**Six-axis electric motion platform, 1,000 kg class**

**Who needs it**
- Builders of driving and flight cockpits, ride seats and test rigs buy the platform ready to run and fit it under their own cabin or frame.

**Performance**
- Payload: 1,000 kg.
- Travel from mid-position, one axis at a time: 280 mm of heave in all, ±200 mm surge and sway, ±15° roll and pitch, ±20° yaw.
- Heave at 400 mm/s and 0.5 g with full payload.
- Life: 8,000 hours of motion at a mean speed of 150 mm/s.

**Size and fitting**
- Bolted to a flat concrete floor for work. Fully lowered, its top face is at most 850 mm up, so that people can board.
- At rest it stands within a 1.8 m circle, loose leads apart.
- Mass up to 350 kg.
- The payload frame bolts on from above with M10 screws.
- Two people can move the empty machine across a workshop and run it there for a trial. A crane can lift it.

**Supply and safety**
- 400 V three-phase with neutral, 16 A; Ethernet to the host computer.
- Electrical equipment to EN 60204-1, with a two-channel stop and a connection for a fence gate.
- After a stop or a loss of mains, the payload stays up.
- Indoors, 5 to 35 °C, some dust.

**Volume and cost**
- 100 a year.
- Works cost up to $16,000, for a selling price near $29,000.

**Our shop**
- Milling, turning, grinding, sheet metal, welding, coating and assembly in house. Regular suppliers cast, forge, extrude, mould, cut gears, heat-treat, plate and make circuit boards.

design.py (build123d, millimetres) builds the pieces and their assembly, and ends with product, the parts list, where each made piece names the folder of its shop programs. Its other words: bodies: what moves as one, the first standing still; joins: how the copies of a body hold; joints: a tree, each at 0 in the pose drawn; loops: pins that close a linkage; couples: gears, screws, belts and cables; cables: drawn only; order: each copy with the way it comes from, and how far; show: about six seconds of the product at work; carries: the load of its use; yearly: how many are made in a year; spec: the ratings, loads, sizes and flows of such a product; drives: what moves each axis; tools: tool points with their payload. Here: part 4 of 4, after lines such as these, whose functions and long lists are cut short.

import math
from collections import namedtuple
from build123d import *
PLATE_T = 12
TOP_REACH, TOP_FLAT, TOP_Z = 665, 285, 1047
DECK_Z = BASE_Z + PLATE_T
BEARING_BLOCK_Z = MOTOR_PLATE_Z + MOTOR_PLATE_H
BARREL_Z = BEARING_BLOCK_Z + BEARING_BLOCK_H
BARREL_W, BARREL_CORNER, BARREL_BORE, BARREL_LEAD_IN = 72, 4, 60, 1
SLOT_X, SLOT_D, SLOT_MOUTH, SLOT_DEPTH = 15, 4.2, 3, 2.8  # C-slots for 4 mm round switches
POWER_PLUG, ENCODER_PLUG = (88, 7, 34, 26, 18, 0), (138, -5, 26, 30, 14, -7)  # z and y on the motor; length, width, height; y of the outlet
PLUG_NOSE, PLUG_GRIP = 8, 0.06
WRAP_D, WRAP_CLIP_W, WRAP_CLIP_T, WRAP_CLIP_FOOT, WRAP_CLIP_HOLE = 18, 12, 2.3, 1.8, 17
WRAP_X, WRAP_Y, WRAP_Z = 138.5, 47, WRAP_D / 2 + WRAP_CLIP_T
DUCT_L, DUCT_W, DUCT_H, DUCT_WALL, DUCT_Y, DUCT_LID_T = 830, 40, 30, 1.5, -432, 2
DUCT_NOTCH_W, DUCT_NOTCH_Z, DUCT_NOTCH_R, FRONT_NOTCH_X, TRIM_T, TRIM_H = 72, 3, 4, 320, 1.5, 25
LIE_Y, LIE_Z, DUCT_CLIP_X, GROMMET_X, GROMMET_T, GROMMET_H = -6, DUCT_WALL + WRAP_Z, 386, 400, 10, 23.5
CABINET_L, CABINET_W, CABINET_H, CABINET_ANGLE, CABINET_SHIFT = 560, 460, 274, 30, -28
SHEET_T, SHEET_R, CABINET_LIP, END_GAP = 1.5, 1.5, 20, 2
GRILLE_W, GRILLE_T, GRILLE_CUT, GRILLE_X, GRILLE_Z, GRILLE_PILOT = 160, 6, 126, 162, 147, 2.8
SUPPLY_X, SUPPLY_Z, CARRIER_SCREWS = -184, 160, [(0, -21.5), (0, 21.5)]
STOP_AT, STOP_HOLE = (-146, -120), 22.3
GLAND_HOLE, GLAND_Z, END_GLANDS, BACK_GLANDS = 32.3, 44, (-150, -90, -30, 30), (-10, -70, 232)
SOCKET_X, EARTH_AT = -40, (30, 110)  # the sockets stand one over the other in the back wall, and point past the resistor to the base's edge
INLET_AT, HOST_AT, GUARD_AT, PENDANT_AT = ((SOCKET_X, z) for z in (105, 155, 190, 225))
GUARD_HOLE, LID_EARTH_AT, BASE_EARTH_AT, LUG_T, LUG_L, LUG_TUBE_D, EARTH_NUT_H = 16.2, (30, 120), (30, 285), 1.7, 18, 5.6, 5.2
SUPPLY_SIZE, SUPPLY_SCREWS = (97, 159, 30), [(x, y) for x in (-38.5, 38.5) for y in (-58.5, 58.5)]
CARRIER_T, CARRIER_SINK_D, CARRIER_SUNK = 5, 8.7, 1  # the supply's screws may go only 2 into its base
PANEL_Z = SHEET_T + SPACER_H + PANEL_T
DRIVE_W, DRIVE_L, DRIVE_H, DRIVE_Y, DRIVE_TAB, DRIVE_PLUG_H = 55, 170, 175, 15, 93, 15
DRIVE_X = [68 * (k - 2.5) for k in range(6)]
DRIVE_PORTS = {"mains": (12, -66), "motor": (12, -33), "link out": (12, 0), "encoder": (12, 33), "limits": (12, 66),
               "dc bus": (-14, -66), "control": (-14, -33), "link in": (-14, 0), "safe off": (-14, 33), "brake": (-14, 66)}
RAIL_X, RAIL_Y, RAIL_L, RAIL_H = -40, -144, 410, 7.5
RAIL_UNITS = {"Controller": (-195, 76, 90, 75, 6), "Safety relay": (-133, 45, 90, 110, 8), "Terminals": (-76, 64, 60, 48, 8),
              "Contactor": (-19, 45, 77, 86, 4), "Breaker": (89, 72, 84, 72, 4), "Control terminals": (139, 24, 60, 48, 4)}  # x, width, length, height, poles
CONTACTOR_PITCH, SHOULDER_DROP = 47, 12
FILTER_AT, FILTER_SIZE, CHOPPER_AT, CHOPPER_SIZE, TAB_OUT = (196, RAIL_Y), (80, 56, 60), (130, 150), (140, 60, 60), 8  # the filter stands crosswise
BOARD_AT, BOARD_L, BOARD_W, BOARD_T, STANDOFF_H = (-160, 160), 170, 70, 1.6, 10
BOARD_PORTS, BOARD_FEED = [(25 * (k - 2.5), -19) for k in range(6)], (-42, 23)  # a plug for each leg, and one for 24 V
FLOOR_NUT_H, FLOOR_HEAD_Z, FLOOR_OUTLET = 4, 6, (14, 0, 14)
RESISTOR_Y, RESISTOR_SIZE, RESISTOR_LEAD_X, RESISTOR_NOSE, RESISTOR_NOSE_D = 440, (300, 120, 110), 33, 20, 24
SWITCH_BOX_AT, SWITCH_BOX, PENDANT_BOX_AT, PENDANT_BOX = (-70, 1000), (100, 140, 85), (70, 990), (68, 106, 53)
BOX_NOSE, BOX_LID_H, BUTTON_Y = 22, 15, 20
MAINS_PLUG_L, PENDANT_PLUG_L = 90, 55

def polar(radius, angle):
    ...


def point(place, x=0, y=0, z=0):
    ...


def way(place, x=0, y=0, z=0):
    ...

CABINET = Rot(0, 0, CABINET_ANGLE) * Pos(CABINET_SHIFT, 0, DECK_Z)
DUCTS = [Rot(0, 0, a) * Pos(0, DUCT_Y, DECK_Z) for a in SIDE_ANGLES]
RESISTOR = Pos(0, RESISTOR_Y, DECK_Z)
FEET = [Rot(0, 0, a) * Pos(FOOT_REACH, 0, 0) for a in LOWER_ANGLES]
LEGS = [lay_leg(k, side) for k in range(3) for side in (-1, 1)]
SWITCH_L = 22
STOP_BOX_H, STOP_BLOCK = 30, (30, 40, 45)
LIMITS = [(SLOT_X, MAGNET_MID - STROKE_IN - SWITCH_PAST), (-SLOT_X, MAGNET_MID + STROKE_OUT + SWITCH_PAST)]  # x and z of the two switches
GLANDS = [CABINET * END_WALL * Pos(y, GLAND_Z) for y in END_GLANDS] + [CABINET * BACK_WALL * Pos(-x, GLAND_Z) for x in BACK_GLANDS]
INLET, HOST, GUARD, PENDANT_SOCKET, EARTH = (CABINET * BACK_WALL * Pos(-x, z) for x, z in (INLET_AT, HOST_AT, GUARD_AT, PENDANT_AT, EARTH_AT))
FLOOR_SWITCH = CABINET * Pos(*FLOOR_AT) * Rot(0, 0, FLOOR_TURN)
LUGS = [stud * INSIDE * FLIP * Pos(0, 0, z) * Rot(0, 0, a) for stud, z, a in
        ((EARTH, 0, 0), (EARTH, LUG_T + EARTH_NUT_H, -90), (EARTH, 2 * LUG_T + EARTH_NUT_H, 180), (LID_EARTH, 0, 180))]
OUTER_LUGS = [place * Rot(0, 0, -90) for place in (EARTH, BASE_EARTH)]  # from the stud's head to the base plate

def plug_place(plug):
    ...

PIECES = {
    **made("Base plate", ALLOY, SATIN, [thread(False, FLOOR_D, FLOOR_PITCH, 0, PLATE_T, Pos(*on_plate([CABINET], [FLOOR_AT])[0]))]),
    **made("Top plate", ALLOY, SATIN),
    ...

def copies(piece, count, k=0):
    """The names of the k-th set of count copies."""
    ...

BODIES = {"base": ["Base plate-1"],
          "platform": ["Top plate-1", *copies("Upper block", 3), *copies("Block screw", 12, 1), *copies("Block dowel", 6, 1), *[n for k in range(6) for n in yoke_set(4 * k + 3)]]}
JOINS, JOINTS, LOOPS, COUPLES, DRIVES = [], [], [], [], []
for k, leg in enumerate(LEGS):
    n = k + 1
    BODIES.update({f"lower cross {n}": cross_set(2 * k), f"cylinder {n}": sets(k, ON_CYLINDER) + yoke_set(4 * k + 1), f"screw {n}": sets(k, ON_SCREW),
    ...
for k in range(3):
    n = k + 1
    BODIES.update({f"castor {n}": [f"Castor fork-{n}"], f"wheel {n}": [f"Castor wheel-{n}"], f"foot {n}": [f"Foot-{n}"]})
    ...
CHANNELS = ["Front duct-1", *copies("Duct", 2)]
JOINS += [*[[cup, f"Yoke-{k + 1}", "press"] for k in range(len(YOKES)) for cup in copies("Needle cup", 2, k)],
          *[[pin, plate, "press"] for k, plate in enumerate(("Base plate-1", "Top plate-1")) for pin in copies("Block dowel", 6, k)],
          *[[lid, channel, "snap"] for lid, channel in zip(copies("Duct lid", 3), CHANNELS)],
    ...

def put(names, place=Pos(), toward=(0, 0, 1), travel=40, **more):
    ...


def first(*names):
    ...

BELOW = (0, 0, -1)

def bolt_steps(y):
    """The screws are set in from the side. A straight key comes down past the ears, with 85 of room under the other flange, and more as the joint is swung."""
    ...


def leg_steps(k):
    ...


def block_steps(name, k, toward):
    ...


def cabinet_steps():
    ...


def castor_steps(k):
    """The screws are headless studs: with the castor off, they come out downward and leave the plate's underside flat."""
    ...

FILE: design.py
ORDER = [first("Base plate-1"), put(copies("Block dowel", 6), travel=25),
         *[step for k in range(3) for step in castor_steps(k) + block_steps(f"Lower block-{k + 1}", k, (0, 0, 1))],
         put(copies("Foot post", 3), toward=BELOW, travel=20), put(copies("Post screw", 3), travel=120), put(copies("Foot", 3), toward=BELOW, travel=70),
         *[put(name, place, (-1, 0, 0), 30) for name, place in zip(copies("Foot lock", 3), FEET)],
         *[step for n in (1, 2, 3) for step in ({"group": f"eye {n}", "steps": [first(f"Eye bolt-{n}"), put(f"Eye nut-{n}", toward=BELOW, travel=55)]}, put(f"@eye {n}"))],
         {"group": "floor switch", "steps": [first("Floor switch-1"), put("Floor nut-1", toward=BELOW, travel=20)]}, put("@floor switch"),
         put(CHANNELS), put(copies("Duct washer", 6)), put(copies("Duct screw", 6), travel=50), put(copies("Notch trim", 3)),
         put(copies("Wrap clip", 6, 1)), put(copies("Clip screw", 6, 1), travel=50),
         *[put(name, place, (s, 0, 0), 25) for k, place in enumerate(DUCTS) for name, s in zip(copies("Duct grommet", 2, k), (-1, 1))], *cabinet_steps(),
         *[step for k in range(6) for step in leg_steps(k)],
         *[{"put": [name], "path": [(0, 0, 15), tuple(way(place, y=-300))]} for name, place in zip(copies("Duct lid", 3), DUCTS)],
         {"group": "lid", "steps": [first("Cabinet lid-1"), put(["Stop box-1", "Stop button-1"], travel=20), put("Lid earth stud-1", travel=25),
                                    put(["Stop contacts-1", "Earth lug-4"], toward=BELOW, travel=25), put("Earth nut-3", toward=BELOW, travel=15)]},
         put("@lid", travel=60), put(copies("Lid screw", 6), travel=20),
         {"group": "platform", "steps": [first("Top plate-1"), put(copies("Block dowel", 6, 1), toward=BELOW, travel=25),
                                         *[step for k in range(3) for step in block_steps(f"Upper block-{k + 1}", k + 3, BELOW)]]},
         put("@platform", travel=120), *[step for k in range(6) for step in bolt_steps(4 * k + 3)],
         put(["Mains plug-1", "Pendant plug-1"], INLET, travel=30), put(["Main switch-1", "Main switch knob-1"]), put(["Pendant-1", "Pendant button-1"])]


# ---------------------------------------------------------------- the platform at work

def pose(seconds, shift=(0, 0, 0), turn=(0, 0, 0)):
    """The six strokes that shift the top plate, and turn it about the middle of its face."""
    centre = Pos(0, 0, TOP_Z + PLATE_T)
    move = Pos(*shift) * centre * Rot(*turn) * centre.inverse()
    strokes = {f"leg {k + 1}.slide": round(((move * leg.crosses[1]).position - leg.crosses[0].position).length - leg.length, 1) for k, leg in enumerate(LEGS)}
    return {"move": strokes, "seconds": seconds}


SHOW = [pose(0.7, (0, 0, 170)), pose(1.2, (0, 0, -140)), pose(0.8, (170, 0, 0)), pose(0.8, (0, -170, 0)), pose(0.8, (0, 0, 20), (14, 0, 0)), pose(0.8, (0, 0, 20), (0, 14, 0)),
        pose(0.8, turn=(0, 0, 20)), pose(0.6)]


# ---------------------------------------------------------------- cables

def bent(corners, radius):
    """Points and directions along straight runs that arcs join; one radius, or one for each corner."""
    points = [Vector(p) for p in corners]
    runs = [(b - a).normalized() for a, b in zip(points, points[1:])]
    path = [(points[0], runs[0])]
    for corner, u, v, r in zip(points[1:], runs, runs[1:], radius if isinstance(radius, list) else [radius] * len(runs)):
        reach = r * math.tan(math.radians(u.get_angle(v)) / 2)
        path += [(corner - u * reach, u), (corner + v * reach, v)]
    return path + [(points[-1], runs[-1])]


def beside(path, normal, across, up):
    """The lane of one cable in a bundle that isn't twisted."""
    lane = []
    for (at, v), (_, u) in zip(path, path[:1] + path):
        normal -= (u + v) * (normal.dot(v) / (1 + u.dot(v)))
        lane.append((at + normal * across + v.cross(normal) * up, v))
    return lane


def cable(d, finish, moving, body, fixed):
    return {"d": d, "finish": finish, "through": [[name, tuple(at), tuple(v)] for name, path in ((body, moving), ("base", fixed)) for at, v in path]}


def inside(*points):
    return [point(CABINET, *p) for p in points]


def port(k, name, dx=0, dy=0):
    x, y = DRIVE_PORTS[name]
    return DRIVE_X[k] + x + dx, DRIVE_Y + y + dy, PANEL_Z + DRIVE_H + DRIVE_PLUG_H


def terminal(name, pole, row, dx=0):
    """A screw terminal in the front (-1) or back (1) row of a unit on the rail."""
    x, width, length, height, poles = RAIL_UNITS[name]
    return x + dx + width * ((pole + 0.5) / poles - 0.5), RAIL_Y + row * (length / 2 - 4), PANEL_Z + height - SHOULDER_DROP


def on_board(x, y):
    return BOARD_AT[0] + x, BOARD_AT[1] + y, PANEL_Z + STANDOFF_H + BOARD_T


def on_supply(pole):
    return SUPPLY_X + 14 * pole, SHEET_T + CARRIER_T + SUPPLY_SIZE[2] - 5 - CABINET_W / 2, SUPPLY_Z + SUPPLY_SIZE[1] / 2 - 15


def on_filter(x, y):
    return FILTER_AT[0] + x, FILTER_AT[1] + y, PANEL_Z + FILTER_SIZE[2]


def on_chopper(x):
    return CHOPPER_AT[0] + x, CHOPPER_AT[1], PANEL_Z + CHOPPER_SIZE[2]


def on_lug(k, out=0):
    return tuple(point(CABINET.inverse() * (LUGS + OUTER_LUGS)[k], LUG_L + out, 0, LUG_TUBE_D / 2))


def arch(a, b, z):
    return [a, (*a[:2], z), (*b[:2], z), b]


def chain(d, finish, name):
    """Short links from each drive to the next."""
    return [(d, finish, arch(port(k, name, 3, 10), port(k + 1, name, -3, 10), 227)) for k in range(5)]


BEND, WRAP_R, BUNDLE_R, LANE = 3.2, 55, 36, 17  # a lead bends at 3.2 diameters and the wrap at 3, so it swings wide of the duct's end
BELLIES = (165, 200, 165, 165, 165, 165)  # how far out each wrap hangs: 335 of it spans 295 at most from clip to duct
# For each leg: its gland, its drive, and the corners of its way over the base in the cabinet's frame
ROUTES = [(1, 3, [(380, -270, LIE_Z), (380, END_GLANDS[1], GLAND_Z)]), (2, 4, [(350, END_GLANDS[2], GLAND_Z)]), (3, 5, [(350, END_GLANDS[3], GLAND_Z)]),
          (4, 1, [(BACK_GLANDS[0], 345, GLAND_Z)]), (5, 0, [(BACK_GLANDS[1], 310, GLAND_Z)]), (0, 2, [(355, -260, LIE_Z), (355, END_GLANDS[0], GLAND_Z)])]


def leg_cables(k):
    """Motor, encoder and switch leads share a spiral wrap from clip to clip, and part again over the drives."""
    leg, (gland, drive, over_base), body = LEGS[k], ROUTES[k], f"cylinder {k + 1}"
    at, s, level = leg.cylinder, leg.side, BEARING_BLOCK_Z + WRAP_Z
    in_duct = lambda x, y, z=LIE_Z: point(DUCTS[leg.duct], x, y, z)
    notch, riser = (FRONT_NOTCH_X if leg.duct == 0 else 0) - s * LANE, point(GLANDS[gland], z=-45)
    corners = [point(at, WRAP_X, s * (WRAP_Y - WRAP_CLIP_W / 2), level), point(at, WRAP_X, s * 86, level), in_duct(-s * 412, -BELLIES[k], 70), in_duct(-s * 490, LIE_Y),
               in_duct(notch, LIE_Y), in_duct(notch, 55), *inside(*over_base), riser, riser + (0, 0, 155)]
    bundle = bent(corners, [WRAP_R] * 3 + [BUNDLE_R] * 8)
    cables = [cable(WRAP_D, "#b4b6ba plastic", bundle[:3], body, [*bundle[4:7], (in_duct(-s * (DUCT_CLIP_X - WRAP_CLIP_W / 2), LIE_Y), bundle[6][1])])]
    leads = [(d, (across, 0), [point(at * plug_place(p), p[2] / 2 + PLUG_NOSE, p[5], p[4] / 2), point(at, WRAP_X + across, p[1] + p[5], level)], port(drive, name, dy=-4), z)
             for d, across, p, name, z in ((10, 3.1, POWER_PLUG, "motor", 241), (6, -5.1, ENCODER_PLUG, "encoder", 251))]
    for (x, z), (across, under, y, dy) in zip(LIMITS, ((-4.2, 5, 42, -5), (-1.6, 6.5, 45, 5))):  # the switch leads come round the far side of the motor
        slot, low = -s * (BARREL_W / 2 - SLOT_DEPTH), level - under
        own = [(x, slot, z - SWITCH_L / 2), (x, slot, BARREL_Z + 18), (x, -s * y, BARREL_Z + 6), (x, -s * y, low), (WRAP_X + across, -s * y, low)]
        leads.append((2.5, (across, s * under), [point(at, *p) for p in own], port(drive, "limits", dy=dy), 257))
    for d, offset, own, end, z in leads:
        lane = beside(bundle, way(at, x=1), *offset)
        top = Vector(lane[-1][0].X, lane[-1][0].Y, DECK_Z + z)
        cables.append(cable(d, "black rubber", bent([*own, lane[0][0]], BEND * d)[:-1] + lane[:3], body,
                            lane[4:-1] + bent([lane[-1][0], top, *inside((*end[:2], z), end)], BEND * d)[1:]))
    return cables


def resistor_lead(dz):
    """From the chopper's end, through the third gland of the back wall."""
    z, nose = GLAND_Z + dz, point(CABINET.inverse() * RESISTOR, RESISTOR_LEAD_X, -RESISTOR_SIZE[1] / 2 - RESISTOR_NOSE)
    return [(CHOPPER_AT[0] + CHOPPER_SIZE[0] / 2, CHOPPER_AT[1], z), (BACK_GLANDS[2], CHOPPER_AT[1], z), (BACK_GLANDS[2], CABINET_W / 2 + 57, z), (nose.X, nose.Y, z)]


def from_socket(at, reach, y, z, pole):
    """From a socket's tail, up and over the drives to a terminal."""
    return [(at[0], BACK_Y - reach, at[1]), (at[0], y, at[1]), *arch((at[0], y, 0), pole, z)[1:]]


def loose_lead(d, finish, at, plug_l, x, radius, turns, box_at, box):
    """From a plug on the back wall, over the duct and the base's edge to a coil on the floor, and on to its box; a negative radius coils to the right."""
    tail, on_duct, floor = BACK_Y + plug_l, DUCT_H + DUCT_LID_T + d / 2, d / 2 - DECK_Z
    path = bent(inside((at[0], tail, at[1]), (at[0], tail + 35, at[1]), (x, 420, on_duct), (x, 585, on_duct), (x, 635, floor), (x, COIL_Y, floor)), 4 * d)
    for k in range(1, 4 * turns + 1):
        u, v = polar(1, 90 * k)
        path.append((point(CABINET, x + radius * (u - 1), COIL_Y + abs(radius) * v, floor + d * k / 4), way(CABINET, -v * radius / abs(radius), u)))
    path.append((point(CABINET, box_at[0], box_at[1] - box[1] / 2 - BOX_NOSE, box[2] / 2 - DECK_Z), way(CABINET, y=1)))
    return cable(d, finish, [], "base", path)


BACK_Y, COIL_Y = CABINET_W / 2, 770
MAINS, LOW_VOLTS, DATA, EARTH_WIRE = "dark grey plastic", "#24408e plastic", "light grey plastic", "#9cb52a plastic"
# Each run but the earth wires is one sheath with all its cores, and ends at one of its terminals
WIRING = [  # diameter, sheath, corners in the cabinet's frame
    (10, MAINS, from_socket(INLET_AT, 14, 135, 265, terminal("Breaker", 1, 1))),
    (10, MAINS, arch(terminal("Breaker", 0, -1), on_filter(0, 20), 150)),
    (10, MAINS, arch(on_filter(0, -20), terminal("Contactor", 2, 1, CONTACTOR_PITCH), 130)),
    (10, MAINS, arch(terminal("Contactor", 2, -1, CONTACTOR_PITCH), terminal("Contactor", 2, 1), 135)),
    (10, MAINS, arch(terminal("Contactor", 2, -1), terminal("Terminals", 2, -1), 135)),
    *[(7, MAINS, [tap_off, (*tap_off[:2], 150 - 4 * k), (x, y - 45, 175 - 4 * k), (x, y - 45, 233), (x, y, 233), (x, y, z)])
      for k in range(6) for tap_off, (x, y, z) in [(terminal("Terminals", (0, 7, 6, 5, 4, 3)[k], 1), port(k, "mains", dy=-4))] if k != 1],
    (7, MAINS, arch(terminal("Terminals", 1, 1), port(1, "mains"), 233)),
    *chain(6, MAINS, "dc bus"), (6, MAINS, arch(port(5, "dc bus", 3, -8), on_chopper(15), 266)),
    (8, MAINS, resistor_lead(-3)), (5, LOW_VOLTS, resistor_lead(4)), (5, LOW_VOLTS, arch(on_chopper(-55), terminal("Safety relay", 7, 1), 234)),
    (6, MAINS, arch(on_filter(-12, 0), terminal("Control terminals", 3, 1), 105)),
    (6, MAINS, arch(terminal("Control terminals", 0, 1), port(5, "control", 3, -6), 232)), *chain(6, MAINS, "control"),
    (6, MAINS, arch(terminal("Control terminals", 0, -1), on_supply(2), 262)),
    (4, EARTH_WIRE, [(INLET_AT[0] + 6, BACK_Y - 14, EARTH_AT[1]), (INLET_AT[0] + 6, 199, EARTH_AT[1]), (on_lug(0, 20)[0], 199, EARTH_AT[1]), on_lug(0, 20), on_lug(0)]),
    (4, EARTH_WIRE, arch(on_lug(1), terminal("Terminals", 7, -1), 266)), (4, EARTH_WIRE, arch(terminal("Terminals", 5, -1), terminal("Control terminals", 2, -1), 160)),
    (4, EARTH_WIRE, [on_lug(2), on_lug(2, 20), (on_lug(2, 20)[0], 210, 245), (-200, 210, 245), (-200, 190, 268), on_lug(3, 32), on_lug(3)]),  # with slack, to lay the lid aside
    (4, EARTH_WIRE, [on_lug(4), (*on_lug(4)[:2], on_lug(5)[2]), on_lug(5)]),
    (4, LOW_VOLTS, arch(on_supply(-2), terminal("Controller", 0, 1), 245)),
    (4, LOW_VOLTS, arch(on_supply(-1), terminal("Safety relay", 0, -1), 245)),
    (3, LOW_VOLTS, [(GRILLE_X - 60, -195, GRILLE_Z + 45), (60, -195, GRILLE_Z + 45), *arch((60, -195, 0), on_supply(1), 250)[1:]]),
    (5, LOW_VOLTS, [(*STOP_AT, CABINET_H - STOP_BLOCK[2]), (*STOP_AT, 208), (-110, -140, 208), (100, -140, 208), (100, -140, 172),  # a service loop of 500
                    *arch((terminal("Safety relay", 4, -1)[0], -140, 0), terminal("Safety relay", 4, -1), 172)[1:]]),
    (3, LOW_VOLTS, arch(terminal("Safety relay", 1, -1), terminal("Controller", 4, -1), 130)),
    (5, LOW_VOLTS, [*arch(terminal("Safety relay", 3, -1), (-225, -80, 0), 150)[:3], *arch((-225, -80, 0), port(0, "safe off", -3, -6), 227)[1:]]),
    *chain(5, LOW_VOLTS, "safe off"),
    (5, LOW_VOLTS, from_socket(GUARD_AT, 10, 185, 256, terminal("Safety relay", 6, 1))), (5, LOW_VOLTS, from_socket(PENDANT_AT, 10, 200, 262, terminal("Safety relay", 5, 1))),
    *[(4, LOW_VOLTS, arch(terminal("Safety relay", 7 - k, -1), terminal("Contactor", 0, -1, k * CONTACTOR_PITCH), 142 + 5 * k)) for k in range(2)],
    (4, LOW_VOLTS, arch(terminal("Safety relay", 0, 1), on_board(*BOARD_FEED), 222)),
    *[(4.5, LOW_VOLTS, arch(on_board(*BOARD_PORTS[k]), port(k, "brake"), 224 + 2 * k)) for k in range(6)],
    (3, LOW_VOLTS, [tuple(point(CABINET.inverse() * FLOOR_SWITCH, *FLOOR_OUTLET)), (239, 280, FLOOR_OUTLET[2]), (239, 280, GLAND_Z - 2),  # by the resistor's gland
                    (239, 205, GLAND_Z - 2), *arch((239, 205, 0), port(5, "limits", dy=11), 230)[1:]]),
    (5, DATA, from_socket(HOST_AT, 20, 165, 268, terminal("Controller", 1, 1))),
    (5, DATA, arch(terminal("Controller", 2, 1), port(0, "link in"), 236)),
    *[(5, DATA, arch(port(k, "link out"), port(k + 1, "link in"), 226)) for k in range(5)]]

# Electrics
# 400 V three-phase with neutral and earth, 16 A: main switch, 4 m lead, plug and inlet, 3P+N breaker and filter (5 x 2.5 mm2); then
#   two contactors in series and the terminals (4 x 2.5 mm2), and 4 x 1.5 mm2 to each of the six drives, which draw 2.2 A each at full power.
# 230 V, 1.5 A: one phase, neutral and earth go from the filter to the control terminals, ahead of the contactors, so that logic, EtherCAT and
#   switches live through a stop. Behind their 4 A fuse, 3 x 1 mm2 feeds the drives' control supply, and another the 24 V supply and its cage.
# 560 V bus, 16 A: links the six drives and the chopper. In heave all six legs fall together and give back 8 kW at the peak and 1.2 kW on average,
#   and up to 25 kW as they are stopped from full speed; the 22 ohm resistor takes 25.5 kW (34 A) and 1.5 kW.
# 24 V, 6.5 A: the supply feeds the controller (0.25 A), the safety relay and the two
#   contactor coils (0.6 A), the fan (0.35 A) and, through the safety relay, the brake board (six brakes of 0.5 A, 5 A fuse).
# Each motor: its own drive, 11 A peak against the motor's 10 A, by a 10 mm screened cable of 4 x 0.75 mm2 with a pair for the brake.
# Each brake: its drive's brake output pulls a relay on the board, whose contact feeds that pair (4-core cable, board to drive);
#   a 26 V suppressor across it lets the brake close in about 25 ms. A drive that trips or loses its supply also shorts its motor's windings.
# Each encoder: its drive's encoder port, 5 V, by a 6 mm screened cable. Each limit switch: its drive's 24 V inputs.
# Floor switch: closed while the base plate lies on the floor; a third 24 V input of the nearest drive passes it on to the controller.
# Controller: EtherCAT from drive to drive, and Ethernet to the host socket.
# Stop chain: the pendant's stop button (5 m lead, 8 x 0.25 mm2), the one on the lid and, by the guard socket, the gate switch of the user's fence lie
#   in series in both channels of the safety relay; the resistor's thermal switch and the chopper's fault contact lie in the first.
#   When any of them opens, the relay tells the controller at once, which halts the legs in 0.15 s and sets the brakes under torque;
#   after 0.3 s, come what may, the relay cuts the brake supply, both safe-torque-off channels of every drive and both contactors.
#   The contactors' mirror contacts return to its feedback loop in the coils' cables, so a welded one bars the restart.
#   The relay stays off until all are closed again and the pendant's reset button is pressed.
# Earth: inlet to the stud in the cabinet, and on to the lid's stud, both terminal blocks, the drives, the resistor's cage and the base plate, all on bare metal;
#   serrated washers bond the ducts to the plate. Each motor, and the cylinder that it is bolted to, is earthed by the fourth core of its cable.
#   No cable comes near the top plate.
CABLES = [lead for k in range(6) for lead in leg_cables(k)] + [cable(d, finish, [], "base", bent(inside(*corners), BEND * d)) for d, finish, corners in WIRING]
CABLES += [loose_lead(12, "black rubber", INLET_AT, MAINS_PLUG_L, SOCKET_X, 110, 5, SWITCH_BOX_AT, SWITCH_BOX),
           loose_lead(6, "yellow plastic", PENDANT_AT, PENDANT_PLUG_L, SOCKET_X + 25, -90, 7, PENDANT_BOX_AT, PENDANT_BOX)]

product = {
    "name": "Six-axis electric motion platform, 1000 kg", "yearly": 100, "pieces": PIECES, "bodies": BODIES, "joins": JOINS, "joints": JOINTS, "loops": LOOPS,
    "couples": COUPLES, "drives": DRIVES, "cables": CABLES, "order": ORDER, "show": SHOW,
    "tools": [{"on": "Top plate-1", "at": [0, 0, TOP_Z + PLATE_T], "payload_kg": 1000}],
    # As drawn it is ready to be moved: castors and feet bear the empty machine only. It works anchored, inside a fence: lifted by the eye bolts,
    # with castors, studs and posts taken off, the base plate is set flat on the floor. Six M16 anchors are drilled and driven from above, three
    # through the lower blocks in place of the eye bolts and three through the posts' holes. A corner then pulls up to 7 kN.
    "carries": [{"on": ["Top plate-1"], "newtons": 9810}],
    "spec": {"grams": 295000, "volts": 400, "watts": 6000},
}
